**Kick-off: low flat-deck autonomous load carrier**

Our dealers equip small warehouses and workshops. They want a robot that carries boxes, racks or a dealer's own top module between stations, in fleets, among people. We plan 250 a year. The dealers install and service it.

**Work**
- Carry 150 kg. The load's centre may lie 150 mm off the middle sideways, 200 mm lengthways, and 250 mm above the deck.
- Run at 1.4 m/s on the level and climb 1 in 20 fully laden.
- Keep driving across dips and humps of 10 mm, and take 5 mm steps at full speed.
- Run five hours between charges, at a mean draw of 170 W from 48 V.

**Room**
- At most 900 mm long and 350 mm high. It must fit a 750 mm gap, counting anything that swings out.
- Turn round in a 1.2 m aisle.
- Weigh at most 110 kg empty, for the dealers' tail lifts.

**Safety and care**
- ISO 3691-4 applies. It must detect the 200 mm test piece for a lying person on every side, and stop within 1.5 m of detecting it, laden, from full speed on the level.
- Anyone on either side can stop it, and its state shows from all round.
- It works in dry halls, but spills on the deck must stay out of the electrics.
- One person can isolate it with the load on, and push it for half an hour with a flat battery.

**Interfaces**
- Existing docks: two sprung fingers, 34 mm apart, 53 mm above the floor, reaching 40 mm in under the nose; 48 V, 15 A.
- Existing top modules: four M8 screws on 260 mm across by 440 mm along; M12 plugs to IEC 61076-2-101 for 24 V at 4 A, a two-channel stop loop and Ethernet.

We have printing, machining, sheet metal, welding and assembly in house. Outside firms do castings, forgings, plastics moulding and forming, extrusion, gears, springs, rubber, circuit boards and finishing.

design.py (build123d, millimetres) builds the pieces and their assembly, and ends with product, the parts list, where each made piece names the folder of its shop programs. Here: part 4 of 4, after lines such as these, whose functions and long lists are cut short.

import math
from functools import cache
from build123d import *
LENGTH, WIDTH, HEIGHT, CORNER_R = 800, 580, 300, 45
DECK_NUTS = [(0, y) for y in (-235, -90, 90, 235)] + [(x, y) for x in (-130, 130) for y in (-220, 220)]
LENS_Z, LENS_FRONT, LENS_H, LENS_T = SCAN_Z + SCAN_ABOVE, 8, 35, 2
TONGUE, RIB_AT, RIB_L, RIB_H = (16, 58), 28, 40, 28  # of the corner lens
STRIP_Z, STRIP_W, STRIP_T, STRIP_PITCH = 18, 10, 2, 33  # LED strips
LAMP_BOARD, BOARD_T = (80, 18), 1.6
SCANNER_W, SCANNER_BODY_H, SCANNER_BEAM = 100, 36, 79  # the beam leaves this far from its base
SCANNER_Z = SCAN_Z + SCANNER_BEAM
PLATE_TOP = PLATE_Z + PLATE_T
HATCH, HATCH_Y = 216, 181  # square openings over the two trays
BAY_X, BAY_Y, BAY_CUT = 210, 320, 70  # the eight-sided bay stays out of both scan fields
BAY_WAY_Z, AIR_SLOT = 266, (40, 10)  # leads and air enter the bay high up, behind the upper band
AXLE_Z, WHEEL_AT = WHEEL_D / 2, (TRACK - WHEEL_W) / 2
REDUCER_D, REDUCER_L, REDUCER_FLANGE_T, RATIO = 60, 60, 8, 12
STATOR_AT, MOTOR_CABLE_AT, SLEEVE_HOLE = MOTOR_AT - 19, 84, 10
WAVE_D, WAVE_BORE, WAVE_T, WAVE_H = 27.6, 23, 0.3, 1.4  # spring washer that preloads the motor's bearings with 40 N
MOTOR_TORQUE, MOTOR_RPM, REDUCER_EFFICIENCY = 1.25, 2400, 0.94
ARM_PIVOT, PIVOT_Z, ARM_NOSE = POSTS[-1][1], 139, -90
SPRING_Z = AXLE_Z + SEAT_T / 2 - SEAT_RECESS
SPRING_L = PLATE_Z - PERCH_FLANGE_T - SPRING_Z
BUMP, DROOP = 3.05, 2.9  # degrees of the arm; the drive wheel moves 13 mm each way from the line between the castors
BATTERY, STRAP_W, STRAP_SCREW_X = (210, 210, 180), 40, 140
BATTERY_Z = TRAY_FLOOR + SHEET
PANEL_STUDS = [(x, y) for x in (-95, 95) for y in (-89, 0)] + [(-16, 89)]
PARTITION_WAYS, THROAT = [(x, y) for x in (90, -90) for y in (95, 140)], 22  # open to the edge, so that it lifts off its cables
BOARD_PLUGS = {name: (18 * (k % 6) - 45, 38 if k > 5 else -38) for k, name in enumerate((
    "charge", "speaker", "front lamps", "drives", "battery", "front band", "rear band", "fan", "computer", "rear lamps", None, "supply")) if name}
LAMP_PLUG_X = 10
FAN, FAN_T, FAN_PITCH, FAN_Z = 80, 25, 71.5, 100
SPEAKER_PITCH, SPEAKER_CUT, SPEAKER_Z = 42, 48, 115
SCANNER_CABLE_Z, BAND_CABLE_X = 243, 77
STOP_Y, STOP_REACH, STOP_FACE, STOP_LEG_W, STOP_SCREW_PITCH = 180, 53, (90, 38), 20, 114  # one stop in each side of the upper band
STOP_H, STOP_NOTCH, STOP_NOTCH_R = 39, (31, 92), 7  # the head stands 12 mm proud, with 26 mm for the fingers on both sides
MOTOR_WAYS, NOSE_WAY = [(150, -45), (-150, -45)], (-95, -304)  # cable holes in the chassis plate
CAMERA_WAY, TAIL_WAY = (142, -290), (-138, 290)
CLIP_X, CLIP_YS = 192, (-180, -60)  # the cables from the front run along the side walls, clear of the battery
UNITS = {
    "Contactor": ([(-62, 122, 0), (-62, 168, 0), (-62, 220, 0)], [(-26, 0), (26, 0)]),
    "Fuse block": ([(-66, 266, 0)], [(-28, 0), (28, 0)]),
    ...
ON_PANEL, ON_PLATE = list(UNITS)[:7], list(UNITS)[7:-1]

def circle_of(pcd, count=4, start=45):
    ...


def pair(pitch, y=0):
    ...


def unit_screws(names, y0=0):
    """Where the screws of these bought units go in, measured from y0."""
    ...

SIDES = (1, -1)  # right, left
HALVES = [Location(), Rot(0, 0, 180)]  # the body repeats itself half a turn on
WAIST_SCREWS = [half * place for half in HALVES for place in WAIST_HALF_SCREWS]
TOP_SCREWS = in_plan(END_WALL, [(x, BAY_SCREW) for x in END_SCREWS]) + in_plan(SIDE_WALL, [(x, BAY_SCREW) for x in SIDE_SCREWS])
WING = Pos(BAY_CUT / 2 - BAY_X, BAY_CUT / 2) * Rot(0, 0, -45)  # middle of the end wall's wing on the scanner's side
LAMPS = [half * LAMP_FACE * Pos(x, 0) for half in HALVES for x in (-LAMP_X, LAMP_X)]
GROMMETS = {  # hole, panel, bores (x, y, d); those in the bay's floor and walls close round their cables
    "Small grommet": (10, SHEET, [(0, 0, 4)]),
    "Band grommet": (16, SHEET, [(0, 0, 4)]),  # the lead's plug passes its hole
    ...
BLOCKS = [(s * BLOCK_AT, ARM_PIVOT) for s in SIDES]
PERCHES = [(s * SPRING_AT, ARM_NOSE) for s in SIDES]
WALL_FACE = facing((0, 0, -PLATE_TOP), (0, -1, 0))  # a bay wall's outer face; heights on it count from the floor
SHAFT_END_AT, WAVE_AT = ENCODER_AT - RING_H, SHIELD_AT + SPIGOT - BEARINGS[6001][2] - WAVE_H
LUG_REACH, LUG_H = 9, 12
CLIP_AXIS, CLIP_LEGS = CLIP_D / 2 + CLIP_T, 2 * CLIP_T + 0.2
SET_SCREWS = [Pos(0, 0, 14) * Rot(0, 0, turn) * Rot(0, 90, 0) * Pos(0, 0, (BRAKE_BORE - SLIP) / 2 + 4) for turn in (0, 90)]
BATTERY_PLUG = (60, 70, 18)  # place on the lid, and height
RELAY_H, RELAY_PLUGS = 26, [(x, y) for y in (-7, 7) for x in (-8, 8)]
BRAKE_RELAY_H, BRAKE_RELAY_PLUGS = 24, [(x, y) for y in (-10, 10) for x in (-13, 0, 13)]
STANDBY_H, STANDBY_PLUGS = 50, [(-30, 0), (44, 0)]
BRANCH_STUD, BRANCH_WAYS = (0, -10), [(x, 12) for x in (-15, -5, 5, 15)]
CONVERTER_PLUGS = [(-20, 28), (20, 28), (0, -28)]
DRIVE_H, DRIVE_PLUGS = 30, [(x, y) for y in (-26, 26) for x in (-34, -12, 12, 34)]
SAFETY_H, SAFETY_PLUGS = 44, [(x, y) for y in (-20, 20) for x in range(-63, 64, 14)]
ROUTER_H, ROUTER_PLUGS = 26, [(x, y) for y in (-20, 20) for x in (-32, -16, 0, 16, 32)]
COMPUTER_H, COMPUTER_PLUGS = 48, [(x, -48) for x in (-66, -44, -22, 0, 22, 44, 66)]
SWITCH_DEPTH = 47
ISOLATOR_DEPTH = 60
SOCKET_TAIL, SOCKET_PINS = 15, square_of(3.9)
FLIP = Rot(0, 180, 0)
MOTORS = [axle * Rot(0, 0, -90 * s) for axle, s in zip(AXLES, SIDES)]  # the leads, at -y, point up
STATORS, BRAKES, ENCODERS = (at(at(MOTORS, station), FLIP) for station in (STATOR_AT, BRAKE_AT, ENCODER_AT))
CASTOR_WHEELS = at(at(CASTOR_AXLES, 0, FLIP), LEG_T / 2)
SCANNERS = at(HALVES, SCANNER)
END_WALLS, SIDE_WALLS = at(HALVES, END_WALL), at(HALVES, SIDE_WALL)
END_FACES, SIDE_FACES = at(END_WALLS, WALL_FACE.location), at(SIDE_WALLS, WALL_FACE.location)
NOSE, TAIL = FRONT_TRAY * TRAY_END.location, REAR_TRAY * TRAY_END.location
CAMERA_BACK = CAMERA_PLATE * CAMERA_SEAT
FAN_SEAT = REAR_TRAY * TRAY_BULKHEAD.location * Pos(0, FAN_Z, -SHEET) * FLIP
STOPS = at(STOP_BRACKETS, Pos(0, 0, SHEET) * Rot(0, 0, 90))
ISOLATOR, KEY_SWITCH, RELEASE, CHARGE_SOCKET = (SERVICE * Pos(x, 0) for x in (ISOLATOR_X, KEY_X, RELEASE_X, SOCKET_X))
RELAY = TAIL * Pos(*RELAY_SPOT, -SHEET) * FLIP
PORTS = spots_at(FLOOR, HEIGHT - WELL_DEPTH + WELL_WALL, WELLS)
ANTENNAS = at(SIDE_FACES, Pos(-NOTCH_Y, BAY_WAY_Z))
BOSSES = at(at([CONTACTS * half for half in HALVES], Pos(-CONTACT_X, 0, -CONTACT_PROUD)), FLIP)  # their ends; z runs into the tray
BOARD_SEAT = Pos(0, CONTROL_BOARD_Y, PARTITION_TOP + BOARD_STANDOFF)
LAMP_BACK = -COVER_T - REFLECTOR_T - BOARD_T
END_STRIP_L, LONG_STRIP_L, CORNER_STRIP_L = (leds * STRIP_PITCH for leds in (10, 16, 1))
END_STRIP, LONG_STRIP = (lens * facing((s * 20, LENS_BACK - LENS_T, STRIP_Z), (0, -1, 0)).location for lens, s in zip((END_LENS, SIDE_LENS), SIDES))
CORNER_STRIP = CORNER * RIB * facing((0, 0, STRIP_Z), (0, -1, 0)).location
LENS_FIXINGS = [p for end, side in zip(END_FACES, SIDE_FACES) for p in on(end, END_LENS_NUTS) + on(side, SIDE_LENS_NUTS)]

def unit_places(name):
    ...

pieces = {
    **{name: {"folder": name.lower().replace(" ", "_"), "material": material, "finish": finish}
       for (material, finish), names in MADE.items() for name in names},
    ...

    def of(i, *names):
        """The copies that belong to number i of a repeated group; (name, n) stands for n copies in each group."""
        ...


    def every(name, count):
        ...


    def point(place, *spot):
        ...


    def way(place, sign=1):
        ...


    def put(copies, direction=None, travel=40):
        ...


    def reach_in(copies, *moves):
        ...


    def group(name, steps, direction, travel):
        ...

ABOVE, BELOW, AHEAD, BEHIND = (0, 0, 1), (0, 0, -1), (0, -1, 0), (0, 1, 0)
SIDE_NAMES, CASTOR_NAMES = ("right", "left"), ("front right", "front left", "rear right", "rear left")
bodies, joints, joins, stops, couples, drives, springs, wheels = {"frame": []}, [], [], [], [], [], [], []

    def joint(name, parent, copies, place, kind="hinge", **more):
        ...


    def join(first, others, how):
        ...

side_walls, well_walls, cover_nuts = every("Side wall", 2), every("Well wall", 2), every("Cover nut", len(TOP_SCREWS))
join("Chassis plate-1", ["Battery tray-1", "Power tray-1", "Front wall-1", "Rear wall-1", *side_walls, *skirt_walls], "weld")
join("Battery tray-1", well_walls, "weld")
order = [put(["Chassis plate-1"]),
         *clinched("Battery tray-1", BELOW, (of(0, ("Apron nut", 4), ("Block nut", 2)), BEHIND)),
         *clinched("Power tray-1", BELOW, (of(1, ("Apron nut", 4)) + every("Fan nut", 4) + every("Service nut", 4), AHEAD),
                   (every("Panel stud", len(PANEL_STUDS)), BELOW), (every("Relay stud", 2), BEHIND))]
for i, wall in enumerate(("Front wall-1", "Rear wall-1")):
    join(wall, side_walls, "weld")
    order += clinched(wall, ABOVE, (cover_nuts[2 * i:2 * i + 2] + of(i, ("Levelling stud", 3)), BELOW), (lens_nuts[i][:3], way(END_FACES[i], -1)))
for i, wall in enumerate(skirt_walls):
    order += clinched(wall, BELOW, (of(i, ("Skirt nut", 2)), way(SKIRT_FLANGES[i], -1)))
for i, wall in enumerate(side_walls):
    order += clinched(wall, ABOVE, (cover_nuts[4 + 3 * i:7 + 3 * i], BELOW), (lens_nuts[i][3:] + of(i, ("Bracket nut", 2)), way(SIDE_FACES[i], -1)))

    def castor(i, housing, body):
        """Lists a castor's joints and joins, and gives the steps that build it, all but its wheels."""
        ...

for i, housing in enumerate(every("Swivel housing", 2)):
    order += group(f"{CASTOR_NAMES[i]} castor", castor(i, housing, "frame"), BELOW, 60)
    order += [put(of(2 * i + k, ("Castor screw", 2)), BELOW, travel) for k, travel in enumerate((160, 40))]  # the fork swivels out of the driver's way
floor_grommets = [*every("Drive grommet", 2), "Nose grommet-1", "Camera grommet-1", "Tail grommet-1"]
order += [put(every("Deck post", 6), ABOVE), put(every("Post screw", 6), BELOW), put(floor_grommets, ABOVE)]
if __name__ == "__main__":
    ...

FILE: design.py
    for i, (name, s) in enumerate(zip(SIDE_NAMES, SIDES)):
        arm, wheel, rotor, out, back = f"{name} suspension", f"{name} wheel", f"{name} rotor", (s, 0, 0), (-s, 0, 0)
        one = lambda piece: of(i, piece)[0]
        wheel_inner, wheel_outer, motor_inner, motor_outer, bushes = (of(i, (piece, 2))
            for piece in ("Wheel bearing inner", "Wheel bearing outer", "Motor bearing inner", "Motor bearing outer", "Pivot bush"))
        bump_buffer, droop_buffer = of(i, ("Buffer", 2))
        along_x = lambda *spot: Pos(*spot) * Rot(0, 90, 0)
        joint(arm, "frame", [*wheel_outer, *motor_outer, *of(2 + i, "Swivel bearing outer", "Swivel circlip"), *of(
            i, "Swing arm", "Pivot pin", "Pivot shim", "Pivot circlip", "Pivot washer", "Pivot screw", "Spring seat", ("Seat screw", 2), "Hub carrier",
            "Castor carrier", ("Carrier screw", 2), ("Carrier dowel", 2), "Shaft seal", "Reducer housing", ("Reducer screw", 4), "Motor housing",
            ("Motor screw", 4), "Lead sleeve", "Stator stack", "Stator windings", "Stator sensor board", "Wave washer", "End shield", ("Shield screw", 4),
            "Brake body", "Brake armature", "Brake dust ring", ("Brake screw", 3), "Encoder plate", "Encoder reader", ("Reader screw", 2), "Encoder cover",
            ("Encoder cover screw", 2))],
            along_x(*BLOCKS[i], PIVOT_Z) * FLIP, range=[-DROOP, BUMP])  # it rocks only where the floor is uneven
        joint(wheel, arm, [*wheel_inner, *of(i, "Wheel shaft", "Wheel circlip", "Drive hub", "Drive tyre", ("Wheel screw", 4), "Reducer carrier",
                                             "Wheel key", "Sealing cap")], along_x(s * WHEEL_AT, 0, AXLE_Z))
        joint(rotor, arm, [*motor_inner, *of(i, "Rotor shaft", "Motor rotor", "Reducer sun", "Sun key", "Brake key", "Brake disc", "Encoder ring",
                                             ("Encoder set screw", 2))], along_x(s * STATOR_AT, 0, AXLE_Z))
        wheels.append([wheel, one("Drive tyre")])
        stops += [{"joint": arm, "at": BUMP, "between": [one("Spring seat"), bump_buffer]},
                  {"joint": arm, "at": -DROOP, "between": [one("Spring seat"), droop_buffer]}]
        springs.append({"copy": one("Suspension spring"), "from": [arm, [*PERCHES[i], SPRING_Z]], "to": ["frame", [*PERCHES[i], SPRING_Z + SPRING_L]]})
        # The wave washer bears on the rear bearing's outer ring, and pushes the rotor through its balls
        springs.append({"copy": one("Wave washer"), "from": [arm, point(MOTORS[i], 0, 0, WAVE_AT)], "to": [rotor, point(MOTORS[i], 0, 0, WAVE_AT + WAVE_H)]})
        couples.append({"follows": rotor, "drive": wheel, "ratio": RATIO, "between": of(i, "Reducer sun", "Reducer carrier"), "unit": True})
        drives.append({"joint": wheel, "by": of(i, "Stator stack", "Motor rotor"), "rated": round(MOTOR_TORQUE * RATIO * REDUCER_EFFICIENCY), "peak": 30,
                       "speed": 6 * MOTOR_RPM / RATIO, "brake": True})
        # Seal, bushes and dowels are made oversize, and drawn at the size of their bores
        join(one("Hub carrier"), [*wheel_outer, one("Shaft seal")], "press")
        join(one("Wheel shaft"), [*wheel_inner, one("Sealing cap")], "press")
        join(one("Motor housing"), of(i, "Lead sleeve"), "press")
        join(one("Wheel shaft"), of(i, "Wheel circlip"), "snap")
        join(one("Pivot pin"), of(i, "Pivot circlip"), "snap")
        join(one("Drive hub"), of(i, "Drive tyre"), "overmould")
        join(one("Motor housing"), of(i, "Stator stack"), "glue")
        join(one("Rotor shaft"), of(i, "Motor rotor"), "glue")
        join(one("Rotor shaft"), motor_inner, "press")
        join(one("Pivot block"), [*bushes, *of(i, ("Dowel", 2))], "press")
        join(one("Castor carrier"), of(i, ("Carrier dowel", 2)), "press")
        join(one("Brake body"), of(i, "Brake dust ring"), "press")
        join(one("Spring perch"), [bump_buffer], "glue")
        join(one("Droop washer"), [droop_buffer], "glue")
        join(one("Droop screw"), of(i, "Droop washer"), "glue")  # so that it doesn't rattle
        motor = [  # built and run on the bench; a mandrel on the shaft's free end leads the magnets through the stator
            put(of(i, "Motor housing")), put(of(i, "Stator stack", "Stator windings", "Stator sensor board"), back, 60), put(of(i, "Lead sleeve"), ABOVE),
            *group(f"{name} rotor shaft", [put(of(i, "Rotor shaft")), put(of(i, "Motor rotor"), back, 100), put([motor_inner[0], motor_outer[0]], out),
                                           put([motor_inner[1], motor_outer[1]], back, 70), put(of(i, "Brake key"), BELOW)], back, 90),
            put(of(i, "Wave washer"), back, 70), put(of(i, "End shield"), back, 70), put(of(i, ("Shield screw", 4)), back),
            put(of(i, "Brake body", "Brake armature", "Brake disc"), back, 60), put(of(i, "Brake dust ring"), back, 60),
            put(of(i, "Encoder plate"), back), put(of(i, ("Brake screw", 3)), back, 50), put(of(i, "Encoder ring", "Encoder reader"), back),
            *[put([copy], way(ENCODERS[i] * place), 20) for copy, place in zip(of(i, ("Encoder set screw", 2)), SET_SCREWS)],
            put(of(i, ("Reader screw", 2)), back), put(of(i, "Encoder cover"), back), put(of(i, ("Encoder cover screw", 2)), back), put(of(i, "Sun key"), BELOW)]
        order += group(f"{name} drive", [
            put(of(i, "Hub carrier")), put([wheel_inner[1], wheel_outer[1]], out), put(of(i, "Shaft seal"), out), put(of(i, "Wheel shaft"), out, 60),
            put(of(i, "Sealing cap"), out), put([wheel_inner[0], wheel_outer[0]], back), put(of(i, "Wheel circlip"), back), put(of(i, "Swing arm"), back),
            *group(f"{name} gearmotor", [put(of(i, "Reducer housing", "Reducer carrier", "Reducer sun")), *group(f"{name} motor", motor, back, 40),
                                         put(of(i, ("Motor screw", 4)), out, 20), put(of(i, "Wheel key"), BEHIND)], back, 50),
            put(of(i, ("Reducer screw", 4)), out, 60), put(of(i, "Spring seat"), back, 10), put(of(i, ("Seat screw", 2)), out),
            put(of(i, "Pivot pin"), out), put(of(i, "Pivot washer"), back), put(of(i, "Pivot screw"), back),
            *group(f"{name} pivot block", [put(of(i, "Pivot block")), put(bushes[:1], out), put(bushes[1:], back), put(of(i, ("Dowel", 2)), ABOVE)], out, 60),
            put(of(i, "Pivot shim"), out), put(of(i, "Pivot circlip"), out),
            *group(f"rear {name} castor", [*castor(2 + i, one("Castor carrier"), arm), put(of(i, ("Carrier dowel", 2)), back)], out, 40),
            put(of(i, ("Carrier screw", 2)), back),
            *group(f"{name} tyred hub", [put(of(i, "Drive hub")), put(of(i, "Drive tyre"), out)], out, 50), put(of(i, ("Wheel screw", 4)), out),
            put(of(i, "Suspension spring"), ABOVE), *group(f"{name} perch", [put(of(i, "Spring perch")), put([bump_buffer], BELOW)], ABOVE, 80),
            *group(f"{name} droop stop", [put(of(i, "Droop screw")), put(of(i, "Droop washer"), ABOVE, 80), put([droop_buffer], ABOVE, 80)], BELOW, 90)],
            BELOW, 160)
        order += [put(of(i, ("Pivot block screw", 4)), BELOW), put(of(i, "Perch screw"), ABOVE)]  # the rear fork turns back, out of the driver's way
    for k, place in enumerate(CASTOR_WHEELS):  # after the screws over them
        order += [put(copies, way(place), 45) for copies in (
            of(k, "Castor sleeve", "Castor centre", "Castor tread"), of(k, "Axle washer"), of(k, "Thread guard"), of(k, "Axle screw"))]

    # Service panel, fan, charging contacts

    def panel_mounted(name, moving, k, place, kind, span, label):
        """Lists a panel switch's joint, and gives the steps that fit it."""
        joint(label, "frame", of(k, f"{name} {moving}"), place, kind, range=span)
        return [put(of(k, f"{name} barrel", f"{name} {moving}"), way(place)), *(put(of(k, f"{name} {part}"), way(place, -1), 60) for part in ("nut", "contacts"))]

    service = [put(["Service panel-1"]), *panel_mounted("Isolator", "handle", 0, ISOLATOR, "hinge", [-90, 0], "isolator"),
               *panel_mounted("Key switch", "lock", 0, KEY_SWITCH, "hinge", [-90, 45], "key switch"),
               *panel_mounted("Release", "handle", 0, RELEASE, "hinge", [-90, 0], "release"),
               put(["Charge socket-1"], BEHIND), put(["Charge socket nut-1"], AHEAD), put(["Socket cap-4"], BEHIND)]
    joint("fan", "frame", ["Fan rotor-1"], FAN_SEAT)
    order += [*(reach_in(copies, (0, -100, 0), (0, 0, 280)) for copies in (["Charge relay-1"], every("Relay nut", 2))),
              put(["Fan frame-1", "Fan rotor-1"], BEHIND), put(every("Fan screw", 4), BEHIND),
              *group("service panel", service, BEHIND, 80), put(every("Service screw", 4), BEHIND),
              put(["Speaker-1"], AHEAD), put(every("Speaker screw", 4), AHEAD),
              *group("charging contacts", [put(["Contact block-1"]), put(every("Charging contact", 2), AHEAD),
                                           *(put(every(f"Contact {part}", 2), BEHIND) for part in ("washer", "lug", "lock washer", "screw"))], AHEAD, 40),
              put(every("Block screw", 2), AHEAD)]

    # Electrics

    units = lambda names: [copy for name in names for copy in every(name, len(UNITS[name][0]))]
    unit_screw, on_panel = every("Unit screw", len(unit_screws(ON_PANEL + ON_PLATE))), len(unit_screws(ON_PANEL))
    order += [
        *group("power panel", [put(["Power panel-1"]), put(units(ON_PANEL), ABOVE), put(unit_screw[:on_panel], ABOVE)], ABOVE, 260),
        put(every("Panel nut", len(PANEL_STUDS)), ABOVE),
        *[reach_in([copy], (0, 0, 50), (-x / 4, 0, 0), (0, 0, 90)) for name in ON_PLATE for copy, (x, _, _) in zip(units([name]), UNITS[name][0])],
        put(unit_screw[on_panel:], ABOVE, 130),
        {"group": "partition", "steps": [put(["Partition-1"]), put(every("Computer nut", 4), BELOW), put(every("Partition grommet", 4), ABOVE),
                                         put(["Computer-1"], ABOVE), put(every("Computer screw", 4), ABOVE, 70),
                                         put(every("Board standoff", 4), ABOVE), put(["Control board-1"], ABOVE, 60), put(every("Board screw", 4), ABOVE, 60)]},
        reach_in(["@partition"], (0, 0, 50), (-12, -20, 0), (0, 0, 90)), put(every("Partition screw", 4), ABOVE, 130),
        *[reach_in(of(i, ("Cable clip", 2)), (0, 0, 20), (-25 * s, 0, 0), (0, 0, 110)) for i, s in enumerate(SIDES)], put(every("Clip screw", 4), ABOVE, 130),
        *[put(of(i, f"{kind} grommet"), way(face)) for kind, faces in (("Small", SIDE_FACES), ("Band", END_FACES)) for i, face in enumerate(faces)],
        *[put([copy], way(wall * WING * WALL_FACE.location)) for copy, wall in zip(every("Wall grommet", 2), END_WALLS)]]
    join("Chassis plate-1", floor_grommets, "snap")
    join("Partition-1", every("Partition grommet", 4), "snap")
    join("Partition-1", every("Computer nut", 4), "press")
    for i, wall in enumerate(("Front wall-1", "Rear wall-1")):
        join(wall, of(i, "Band grommet", "Wall grommet"), "snap")
        join(side_walls[i], of(i, "Small grommet"), "snap")

    # Lights, scanners, covers and deck

    join("Deck-1", every("Deck well", 4), "press")
    join("Deck-1", every("Deck well", 4), "snap")
    join("Deck-1", every("Deck nut", len(DECK_NUTS)), "press")
    order += [*group("camera", [put(["Camera plate-1"]), put(["Camera-1"], way(CAMERA_BACK)), put(every("Camera screw", 2), way(CAMERA_BACK, -1))], BELOW, 40),
              put(every("Camera plate screw", 2), BELOW),
              put(["Battery mat-1"], ABOVE, 260), put(["Battery-1"], ABOVE, 260),
              *group("strap", [put(["Battery strap-1"]), put(["Strap pad-1"], BELOW, 60)], ABOVE, 130), put(every("Strap screw", 2), ABOVE, 130)]
    join("Battery strap-1", ["Strap pad-1"], "glue")
    join("Battery tray-1", ["Battery mat-1"], "glue")
    for i, (end, name, side) in enumerate(zip((AHEAD, BEHIND), ("Front", "Rear"), ((1, 0, 0), (-1, 0, 0)))):
        lenses, strips = of(i, "End lens", "Side lens", "Corner lens"), of(i, "End LED strip", "Long LED strip", "Corner LED strip")
        join(lenses[2], lenses[:2], "glue")
        for lens, strip in zip(lenses, strips):
            join(lens, [strip], "glue")  # by its adhesive back
        fixings = of(i, ("Lens screw", len(LENS_FIXINGS) // 2))
        # A stop head latches, and is twisted to let go; only its stroke is a joint
        stop = [put(of(i, "Stop bracket")), *panel_mounted("Stop", "head", i, STOPS[i], "slide", [-5, 0], f"stop {i + 1}")]
        order += [*group(f"light band {i + 1}", [put(lenses[:2]), put(lenses[2:], ABOVE), put(strips, ABOVE)], Vector(end).add(side).normalized(), 100),
                  put(fixings[:3], end), put(fixings[3:], side), *group(f"stop {i + 1}", stop, side, 60), put(of(i, ("Bracket screw", 2)), side),
                  put(of(i, ("Levelling nut", 3)), ABOVE),
                  *group(f"scanner {i + 1}", [put(of(i, "Scanner body", "Scanner hood")), put(of(i, "Scanner plate"), ABOVE),
                                              put(of(i, ("Scanner screw", 4)), ABOVE)], ABOVE, 120),
                  put(of(i, ("Scanner plate nut", 3)), ABOVE), put(of(i, "Antenna"), side), reach_in(of(i, "Antenna nut"), (-40 * side[0], 0, 0), (0, 0, 60)),
                  put(every(f"{name} standoff", 4), end), put([f"{name} apron-1"], end, 50), put(of(i, ("Apron screw", 4)), end),
                  put(of(i, "Side skirt"), side), put(of(i, ("Skirt screw", 4)), side)]
    order += [put(["Top cover-1"], ABOVE, 60), put(every("Cover screw", len(TOP_SCREWS)), ABOVE), put(["Deck gasket-1"], ABOVE),
              *group("deck", [put(["Deck-1"]), put(every("Deck nut", len(DECK_NUTS)), BELOW), put(every("Deck well", 4), ABOVE),
                              put(every("Network socket", 2) + every("Payload socket", 2), ABOVE, 50),
                              put(every("Network socket nut", 2) + every("Payload socket nut", 2), BELOW),
                              put([*every("Socket cap", 3), "Bridging plug-1"], ABOVE)], ABOVE, 60),
              put(every("Deck screw", 6), ABOVE)]
    join("Top cover-1", ["Deck gasket-1"], "glue")  # by its adhesive back
    for i, s in enumerate(SIDES):  # the lower band goes on last, and so comes off first
        lamps = [put(copies, way(LAMPS[k], sign), 25) for k in (2 * i, 2 * i + 1) for copies, sign in (
            (of(k, "Lamp gasket"), 1), (of(k, "Lamp lens"), 1), (of(k, ("Lamp screw", 2)), 1),
            (of(k, "Lamp reflector"), -1), (of(k, "Lamp board"), -1), (of(k, ("Lamp nut", 2)), -1))]
        order += group(f"waist {i + 1}", [put(of(i, "Waist cover")), *lamps], Vector(s, -s).normalized(), 150)
    order += [put(of(k, "Waist screw"), way(place)) for k, place in enumerate(WAIST_SCREWS)]

    # Cables

    def cable(d, colour, *stations, first_on="frame"):
        """Straight runs with rounded corners. A station is a point, a height that the cable rises or falls to, or a corner (x, y) at its present
        height; after the last two it runs level until it is over or under the next point. Its first corner moves with the body first_on."""
        corners, height = [], None
        for station in stations:
            if isinstance(station, (int, float)):
                height = station
                corners.append(Vector(corners[-1].X, corners[-1].Y, height))
            elif len(station) == 2:
                height = corners[-1].Z
                corners.append(Vector(*station, height))
            else:
                corners += [Vector(*station[:2], height), Vector(*station)] if height else [Vector(*station)]
                height = None
        runs = [(b - a).normalized() for a, b in zip(corners, corners[1:])]
        through = [(corners[0], runs[0])]
        for corner, into, out in zip(corners[1:], runs, runs[1:]):
            half, radius = math.radians(into.get_angle(out) / 2), BEND_DIAMETERS * d
            if half > 0.01:
                crown = corner + (out - into).normalized() * radius * (1 / math.cos(half) - 1)
                through += [(corner - into * radius * math.tan(half), into), (crown, (into + out).normalized()), (corner + out * radius * math.tan(half), out)]
        through.append((corners[-1], runs[-1]))
        return {"d": d, "finish": f"{colour} rubber",
                "through": [[first_on if k < 4 else "frame", list(spot), list(run)] for k, (spot, run) in enumerate(through)]}

    def plugs(name, spots, z, copy=0):
        return [point(unit_places(name)[copy], *spot, z) for spot in spots]

    def beside(spot, x=0, y=0):
        return [spot[0] + x, spot[1] + y, spot[2]]

    def down(k, slot):
        """One of the seven places in a partition grommet."""
        return beside([*PARTITION_WAYS[k], PLATE_TOP], *[(0, 0), *circle_of(15, 6, 0)][slot])

    def along_wall(s, slot, rise):
        """Round the front deck post and through both clips of side s, in one of their four places, as far as y = rise."""
        x, z = ((-2.8, 0), (3.3, 0), (0.7, 3.9), (0.7, -3.9))[slot]
        return [(s * (CLIP_X + x), y, PLATE_TOP + CLIP_AXIS + z) for y in (-243 - x, rise)]

    def service_loop(z, nest=0):
        """A double bend in a lead of the service panel, which so draws out 150 mm with all its leads on. nest lays it inside another."""
        return [(112 - nest, 293 - nest, z), (112 - nest, 255 + nest), (26 - nest, 255 + nest), (26 - nest, 225 - nest)]

    BEND_DIAMETERS = 3.3
    K1, K2, K3 = (plugs("Contactor", [*pair(20), (-7, 13)], 60, k) for k in (1, 0, 2))  # two studs and the coil
    FUSE, RETURN = plugs("Main fuse", pair(30), 28), plugs("Return bar", [(13 * k, 0) for k in range(-2, 3)], 25)
    BRANCHES, *FUSED = plugs("Fuse block", [BRANCH_STUD, *BRANCH_WAYS], 28)  # its stud; dock, charge socket, 24 V and 12 V converters
    DC24, DC12 = (plugs(f"Converter {volts} V", CONVERTER_PLUGS, 40) for volts in (24, 12))  # plus in, minus in, out
    DUMP, PRECHARGE = plugs("Brake resistor", pair(58), 30), plugs("Precharge resistor", [*pair(22), (0, 0)], 20)
    RIGHT, LEFT = (dict(zip(("torque off", "encoder", "brake", "motor", "CAN 1", "CAN 2", "chopper", "supply"),
                            plugs("Servo drive", [(s * x, y) for x, y in DRIVE_PLUGS], DRIVE_H + 8, i))) for i, s in enumerate(SIDES))
    SAFETY = dict(zip(("right brake", "right encoder", "left brake", "left encoder", "front scanner", "left stop", "top module", "network", "spare", "right stop",
                       "right drive", "left drive", "K2", "precharge", "K1", "supply", "release", "reset", "charger", "rear scanner"),
                      plugs("Safety controller", SAFETY_PLUGS, SAFETY_H + 6)))
    ROUTER = dict(zip(("right antenna", "supply", "safety", "computer", "left antenna", "front scanner", "front well", "spare", "rear well", "rear scanner"),
                      plugs("Router", ROUTER_PLUGS, ROUTER_H + 6)))
    COMPUTER = dict(zip(("router", "service", "CAN", "display", "camera", "supply", "spare"), plugs("Computer", COMPUTER_PLUGS, COMPUTER_H + 6)))
    BRAKE_RELAY = dict(zip(("standby", "left brake", "right brake", "left output", "right output", "selector"),
                           plugs("Brake relay", BRAKE_RELAY_PLUGS, BRAKE_RELAY_H + 6)))
    STANDBY = plugs("Standby battery", STANDBY_PLUGS, STANDBY_H + 6)  # in, out
    BOARD = {name: point(BOARD_SEAT, *spot, BOARD_T) for name, spot in BOARD_PLUGS.items()}
    PACK = [BATTERY_PLUG[0], BATTERY_PLUG[1] - HATCH_Y, BATTERY_Z + BATTERY[2] + BATTERY_PLUG[2]]
    SOCKETS = [point(port, 0, 0, -SOCKET_TAIL) for port in PORTS]
    bore = lambda grommet, k: GROMMETS[f"{grommet} grommet"][2][k][:2]
    nose = lambda k, z: beside([*NOSE_WAY, z], *bore("Nose", k))
    eye = lambda k, z: beside([*CAMERA_WAY, z], *bore("Camera", k))
    under = lambda k, x, y: beside(point(PORTS[k], 0, 0, -SOCKET_TAIL - 1), x, y)
    behind = lambda place, x, y, depth, lead: [point(place, x, y, -depth), point(place, x, y, -depth - lead)]
    switch = lambda place, y, lead=20: behind(place, 5, y, SWITCH_DEPTH, lead)
    way_up = lambda i, k: beside([*MOTOR_WAYS[i], PLATE_TOP], SIDES[i] * bore("Drive", k)[0], bore("Drive", k)[1])
    lead = lambda i, station, radius: point(MOTORS[i], 0, -radius, station)
    scanner = lambda i, x, lead: [point(SCANNERS[i], x, SCANNER_W / 2 + 8 + y, SCANNER_CABLE_Z - SCANNER_Z) for y in (0, lead)]
    lamp = lambda k, x, lead: behind(LAMPS[k], x, 0, -LAMP_BACK, lead)
    lamp_feed = lambda i: [*lamp(2 * i + 1, LAMP_PLUG_X, 13), *(point(HALVES[i], *spot) for spot in ((108, -374, 160), (138, -362, 160), (138, -325, 148)))]
    band_feed = lambda i: [point(END_FACES[i], BAND_CABLE_X, z, out) for z, out in (
        (LENS_Z + STRIP_Z, LENS_T + 0.6), (LENS_Z + STRIP_Z, 20), (BAY_WAY_Z, 20), (BAY_WAY_Z, -21))]
    stop_lead = lambda i: behind(STOPS[i], 0, 14, SWITCH_DEPTH, 26)
    isolator = lambda x, lead: behind(ISOLATOR, x, 0, ISOLATOR_DEPTH, lead)
    relay = lambda k, lead: [point(RELAY, *RELAY_PLUGS[k], RELAY_H + 6 + z) for z in (0, lead)]
    lug = lambda k, lead: [point(BOSSES[k], LUG_REACH, 0, 1 + LUG_H + z) for z in (0, lead)]

    # Supply rails
    #   48 V  battery, 1 kWh, through the 30 A main fuse and the isolator on the service panel, which parts it from everything else: 6 mm2 to the
    #         contactors, 2.5 mm2 to each drive (10 A, 25 A peak). The key switch wakes its BMS. The fuse block guards the thinner branches:
    #         dock contacts 20 A (a steady 15 A, on 4 mm2), charge socket 10 A (a 7 A charger), the converters 10 A and 5 A.
    #   24 V  converter, 10 A: safety controller, and through it scanners, contactor coils, brakes (0.8 A) and top module (4 A, electronic fuse);
    #         control board, and through it the drives' logic; the standby battery's charger (0.1 A).
    #   24 V  standby battery, 0.8 Ah, fused 2 A: only the brake relay and, through it, both brakes (0.8 A, for about an hour).
    #   12 V  converter, 10 A: computer and router.
    #    5 V  from the computer for the camera (0.6 A), from each drive for its Hall sensors, from the safety controller for the encoders (0.1 A).
    # Drivers and inputs
    #   Motors (orange, 3 x 1.5 mm2 and Hall wires): each to the servo drive of its side.
    #   Brake resistor (white, 2.5 mm2): the right drive's chopper. At 58 V it takes 23 A and 1350 W; both drives at their peak return 1260 W at most.
    #   Encoders (green, 8 cores): the safety controller, which watches speed and direction, picks the scanners' fields by them (a short one for
    #   docking, under 0.3 m/s) and repeats the signals to the drives.
    #   Stop buttons, scanners, the top module's stop loop (yellow, two channels): the safety controller. The drives first brake under control; then it
    #   takes their torque off, drops K1 and K2, which stand in series in their supply, and cuts the top module's 24 V.
    #   The loop ends in the rear right deck socket, where the bridging plug closes both channels until a module takes its place. The module's
    #   24 V is on pins 1 and 3 of the front right socket, which the bridging plug doesn't link.
    #   Brakes (grey): each, through the brake relay at rest, on an output of the safety controller that switches both poles.
    #   Brake release (yellow): the selector stays where it is turned. It pulls in the brake relay, which puts both brakes on the standby battery,
    #   whether the robot is live or dead. Its second contact and the relay's mirror contact keep the torque off until the key switch resets.
    #   Charge relay: the charger's pilot pair closes it, so that an empty socket is dead; its mirror contact holds the robot in a stop.
    #   Lamps, light band, fan, speaker and K3, which makes the dock contacts live (grey, 2 or 4 cores): the control board.
    #   CAN (violet) joins board, drives, battery and computer, and doesn't leave the robot. Ethernet (blue) joins scanners, safety controller,
    #   computer and the two left deck sockets to the router. The camera is on USB.
    # The deck sockets are coded to IEC 61076-2-101, the left pair D and the right pair A, so that no Ethernet lead goes onto 24 V.
    # The control board's plugs are alike only where their pins are: supply JST VH 2, speaker PH 2, CAN PH 4, lamps and fan XH 2, K3 XH 3, light band XH 4.
    # Each cable ends in a keyed plug or a ring lug, which is part of the terminal that it meets
    cables = [
        # 48 V
        cable(5, "red", beside(PACK, -10, -14), 258, FUSE[1]),
        cable(5, "red", FUSE[0], 220, (-60, 70), down(3, 3), 142, (-46, 215), (36, 215), (36, 260), *isolator(-12, 40)[::-1]),
        cable(5, "red", *isolator(12, 17), (-108, 283), 158, (-108, 242), beside(BRANCHES, -2.5)),
        cable(5, "black", beside(PACK, -10, 0), 260, (-50, -50), (-50, 70), down(3, 4), 126, RETURN[0]),
        cable(5, "red", beside(BRANCHES, 2.5), 120, K1[1]),
        cable(5, "red", K1[0], 116, K2[0]),
        cable(2.5, "red", beside(K1[1], 4), 110, PRECHARGE[1]),
        cable(2.5, "red", PRECHARGE[0], 108, beside(K2[1], 4)),
        cable(3.6, "red", beside(K2[1], 0, -2), 124, down(0, 3), 260, beside(RIGHT["supply"], 4)),
        cable(3.6, "black", beside(RETURN[1], 2), 98, down(0, 4), 262, beside(RIGHT["supply"], -4)),
        cable(3.6, "red", beside(K2[1], -2, 2), 112, down(2, 2), 226, beside(LEFT["supply"], -4)),
        cable(3.6, "black", beside(RETURN[1], -2), 104, down(2, 6), 226, beside(LEFT["supply"], 4)),
        cable(3.6, "white", DUMP[0], 106, down(0, 2), 229, beside(RIGHT["chopper"], 4)),
        cable(3.6, "white", DUMP[1], 82, down(0, 6), 226, beside(RIGHT["chopper"], -4)),
        cable(3, "red", FUSED[2], 94, DC24[0]),
        cable(3, "black", RETURN[2], 90, DC24[1]),
        cable(3, "red", FUSED[3], 90, DC12[0]),
        cable(3, "black", RETURN[3], 88, DC12[1]),
        # charging
        cable(4, "red", *lug(1, 45), (-70, -299), nose(0, 200), (-146, -290, 186), *along_wall(-1, 2, 30), 214, down(3, 6), 120, K3[0]),
        cable(4, "black", *lug(0, 39), (-70, -305), nose(1, 198), (-150, -297, 178), *along_wall(-1, 3, 78), 206, down(3, 5), 138, beside(RETURN[4], -2)),
        cable(4, "red", K3[1], 128, (-81, 240), FUSED[0]),
        cable(5, "black", *behind(CHARGE_SOCKET, 0, 0, SOCKET_TAIL, 19), 158, (112, 304, 61), *relay(3, 18)[::-1]),
        cable(3, "red", *relay(2, 24), 96, FUSED[1]),
        cable(3, "black", *relay(0, 30), 76, beside(RETURN[4], 2)),
        # 24 V and 12 V
        cable(4.5, "grey", beside(DC24[2], 5), 94, down(1, 6), 246, SAFETY["supply"]),
        cable(4.5, "grey", beside(DC24[2], -5), 118, down(1, 5), 242, BOARD["supply"]),
        cable(3, "grey", beside(DC24[2], 0, -3), 88, (20, 96), 136, (-92, 124), down(2, 3), 244, STANDBY[0]),
        cable(3.5, "grey", STANDBY[1], 244, (55, -40), BRAKE_RELAY["standby"]),
        cable(4.5, "grey", beside(DC12[2], 5), 94, down(1, 4), 248, COMPUTER["supply"]),
        cable(4, "grey", beside(DC12[2], -5), 152, down(3, 2), 222, ROUTER["supply"]),
        # stop circuit
        cable(4, "yellow", *stop_lead(0), SAFETY["right stop"]),
        cable(4, "yellow", *stop_lead(1), (-190, -40), (-120, 30), (126, 70), SAFETY["left stop"]),
        cable(3.5, "yellow", *switch(RELEASE, -14), *service_loop(112), down(1, 0), 252, SAFETY["release"]),
        cable(3.5, "yellow", *switch(RELEASE, 14), *service_loop(119), down(1, 2), 218, (122, 150), BRAKE_RELAY["selector"]),
        cable(3.5, "yellow", *switch(KEY_SWITCH, 14, 26), *service_loop(119, 6), down(1, 3), 244, SAFETY["reset"]),
        cable(3, "yellow", *relay(1, 12), (100, 290), 100, down(1, 1), 240, SAFETY["charger"]),
        cable(3.5, "grey", *switch(KEY_SWITCH, -14, 12), (-28, 274, 112), 150, (20, 274), (20, 195), (-104, 195), down(3, 1), 248, (-40, 70), (-40, -40),
              beside(PACK, -10, 14)),
        cable(3, "yellow", K1[2], 122, down(0, 1), 236, SAFETY["K1"]),
        cable(3, "yellow", K2[2], 112, down(0, 5), 236, SAFETY["K2"]),
        cable(3, "yellow", PRECHARGE[2], 94, down(0, 0), 246, SAFETY["precharge"]),
        cable(3.5, "yellow", RIGHT["torque off"], 256, beside(SAFETY["right drive"], 2.5)),
        cable(3.5, "yellow", LEFT["torque off"], 244, beside(SAFETY["left drive"], 2.5)),
        cable(3.5, "green", RIGHT["encoder"], 244, beside(SAFETY["right drive"], -2.5)),
        cable(3.5, "green", LEFT["encoder"], 244, (100, 56), beside(SAFETY["left drive"], -2.5)),
        cable(6, "yellow", *scanner(0, 3.5, 50), (-143, -258, 182), *along_wall(-1, 0, 45), 272, (130, 47), SAFETY["front scanner"]),
        cable(6, "yellow", *scanner(1, -3.5, 70), (126, 205, 246), SAFETY["rear scanner"]),
        # data
        cable(5, "blue", *scanner(0, -3.5, 34), (-159, -264, 184), *along_wall(-1, 1, 72), 226, ROUTER["front scanner"]),
        cable(5, "blue", *scanner(1, 3.5, 70), (90, 240, 242), (-106, 226), ROUTER["rear scanner"]),
        cable(5, "blue", ROUTER["computer"], 250, COMPUTER["router"]),
        cable(5, "blue", ROUTER["safety"], 254, (-110, 164), (0, 205), (160, 205), SAFETY["network"]),
        cable(3, "black", *behind(ANTENNAS[0], 0, 0, 11, 12), 218, (187, -67), (-128, -67), (-128, 60), ROUTER["right antenna"]),
        cable(3, "black", *behind(ANTENNAS[1], 0, 0, 11, 12), (-187, 150, 264), (-187, 184), ROUTER["left antenna"]),
        cable(4.5, "black", *behind(CAMERA_BACK, -25, 0, 0, 12), (145, -320), eye(0, 206), (166, -262, 184),
              *along_wall(1, 0, 42)[:1], (189, 20, 182), 248, (22, 100), COMPUTER["camera"]),
        cable(4, "violet", BOARD["computer"], 248, COMPUTER["CAN"]),
        cable(4.5, "violet", BOARD["drives"], 234, RIGHT["CAN 1"]),
        cable(4.5, "violet", RIGHT["CAN 2"], 228, (0, 20), LEFT["CAN 2"]),
        cable(3.5, "violet", BOARD["battery"], 262, (30, -40), beside(PACK, 10, 14)),
        # what the control board drives
        cable(3, "grey", BOARD["charge"], 204, down(2, 1), 110, (-104, 170), K3[2]),
        cable(3, "grey", BOARD["fan"], 226, down(2, 4), 152, point(FAN_SEAT, 0, FAN / 2 - 0.2, FAN_T / 2)),
        cable(3, "grey", *behind(NOSE, -12, SPEAKER_Z, 32, 20), (-70, -305), nose(2, 200), (110, -306, 200), (160, -286, 190),
              *along_wall(1, 3, 10), 280, BOARD["speaker"]),
        cable(3.5, "grey", *lamp_feed(0), (138, -310), eye(1, 212), *along_wall(1, 2, -26), 232, (-9, 45), BOARD["front lamps"]),
        cable(3.5, "grey", *lamp_feed(1), (-138, 310), [*TAIL_WAY, PLATE_TOP], 250, BOARD["rear lamps"]),
        cable(4, "grey", *band_feed(0), (156, -290, 194), *along_wall(1, 1, 28), 234, BOARD["front band"]),
        cable(4, "grey", *band_feed(1), 234, BOARD["rear band"]),
        # to the deck's sockets, each in a loop that lets the deck lift until its plug is in reach
        cable(5, "yellow", SAFETY["top module"], 276, (176, 40), (116, 12), 240, (116, 110), beside(SOCKETS[3], 0, 3)),
        cable(4, "grey", under(3, 0, -4), under(2, 0, 4)),
        cable(5, "blue", ROUTER["rear well"], 238, (-150, 196), (-106, 196), (-106, 120), SOCKETS[1]),
        cable(5, "blue", ROUTER["front well"], 232, (-134, 20), (-110, -200), (-150, -200), SOCKETS[0]),
        # drives
        cable(7, "orange", lead(0, MOTOR_CABLE_AT, 31), 141, way_up(0, 0), 250, RIGHT["motor"], first_on="right suspension"),
        cable(7, "orange", lead(1, MOTOR_CABLE_AT, 31), 141, way_up(1, 0), 260, LEFT["motor"], first_on="left suspension"),
        cable(3.5, "grey", lead(0, 50, 28), 132, (90, -36), way_up(0, 1), 226, BRAKE_RELAY["right brake"], first_on="right suspension"),
        cable(3.5, "grey", lead(1, 50, 28), 132, (-90, -36), way_up(1, 1), 240, (-60, -64), (70, -66), BRAKE_RELAY["left brake"], first_on="left suspension"),
        cable(3.5, "grey", BRAKE_RELAY["right output"], 238, SAFETY["right brake"]),
        cable(3.5, "grey", BRAKE_RELAY["left output"], 252, (90, 36), SAFETY["left brake"]),
        cable(4.4, "green", lead(0, 31, 39.7), 150, (80, -42), way_up(0, 2), 242, (140, 24), SAFETY["right encoder"], first_on="right suspension"),
        cable(4.4, "green", lead(1, 31, 39.7), 150, (-80, -42), way_up(1, 2), 254, SAFETY["left encoder"], first_on="left suspension"),
    ]
    strip_end = lambda place, length, s: place * Pos(s * (length / 2 - 2), 0, 1.2)
    round_rib = lambda s: CORNER_STRIP * Pos(s * (RIB_L / 2 + 8), 0, 12)
    STRIP_LINKS = [(strip_end(END_STRIP, END_STRIP_L, 1), round_rib(-1), strip_end(CORNER_STRIP, CORNER_STRIP_L, -1)),
                   (strip_end(CORNER_STRIP, CORNER_STRIP_L, 1), round_rib(1), strip_end(LONG_STRIP, LONG_STRIP_L, -1))]

    for i, half in enumerate(HALVES):  # short links from lamp to lamp, and from strip to strip
        cables.append(cable(4, "grey", *lamp(2 * i, LAMP_PLUG_X, 15), *lamp(2 * i + 1, -LAMP_PLUG_X, 15)[::-1]))
        for k, colour in zip((-3, -1, 1, 3), ("black", "red", "green", "blue")):
            cables += [cable(1.2, colour, *[point(half * end, 0, k, 0) for end in link]) for link in STRIP_LINKS]

    PAYLOAD = 150  # kg
    swivels = lambda angle: {f"{name} swivel": angle for name in CASTOR_NAMES}
    product = {
        "name": "Flat-deck autonomous load carrier",
        "yearly": 250,
        "pieces": pieces, "bodies": bodies, "joins": joins, "joints": joints, "stops": stops, "couples": couples, "drives": drives, "springs": springs,
        "cables": cables, "order": order,
        "rolls": {"along": list(AHEAD), "wheels": wheels},
        "tools": [{"on": "Deck-1", "at": [0, 0, HEIGHT], "payload_kg": PAYLOAD}],
        "carries": [{"on": ["Deck-1"], "newtons": PAYLOAD * 9.81}],
        "show": [{"light": True, "seconds": 0.4}, {"move": {"roll": -500}, "seconds": 1.6}, {"move": swivels(180), "seconds": 1},
                 {"move": {"roll": 900}, "seconds": 3}],
        "spec": {"size": [LENGTH, 2 * (BAY_X + STOP_REACH + STOP_H), HEIGHT],  # the width is taken over the stop heads
                 "grams": 90000, "volts": 48, "watts": 170, "run_hours": 5},  # the mass is an estimate; watts is the mean draw
    }
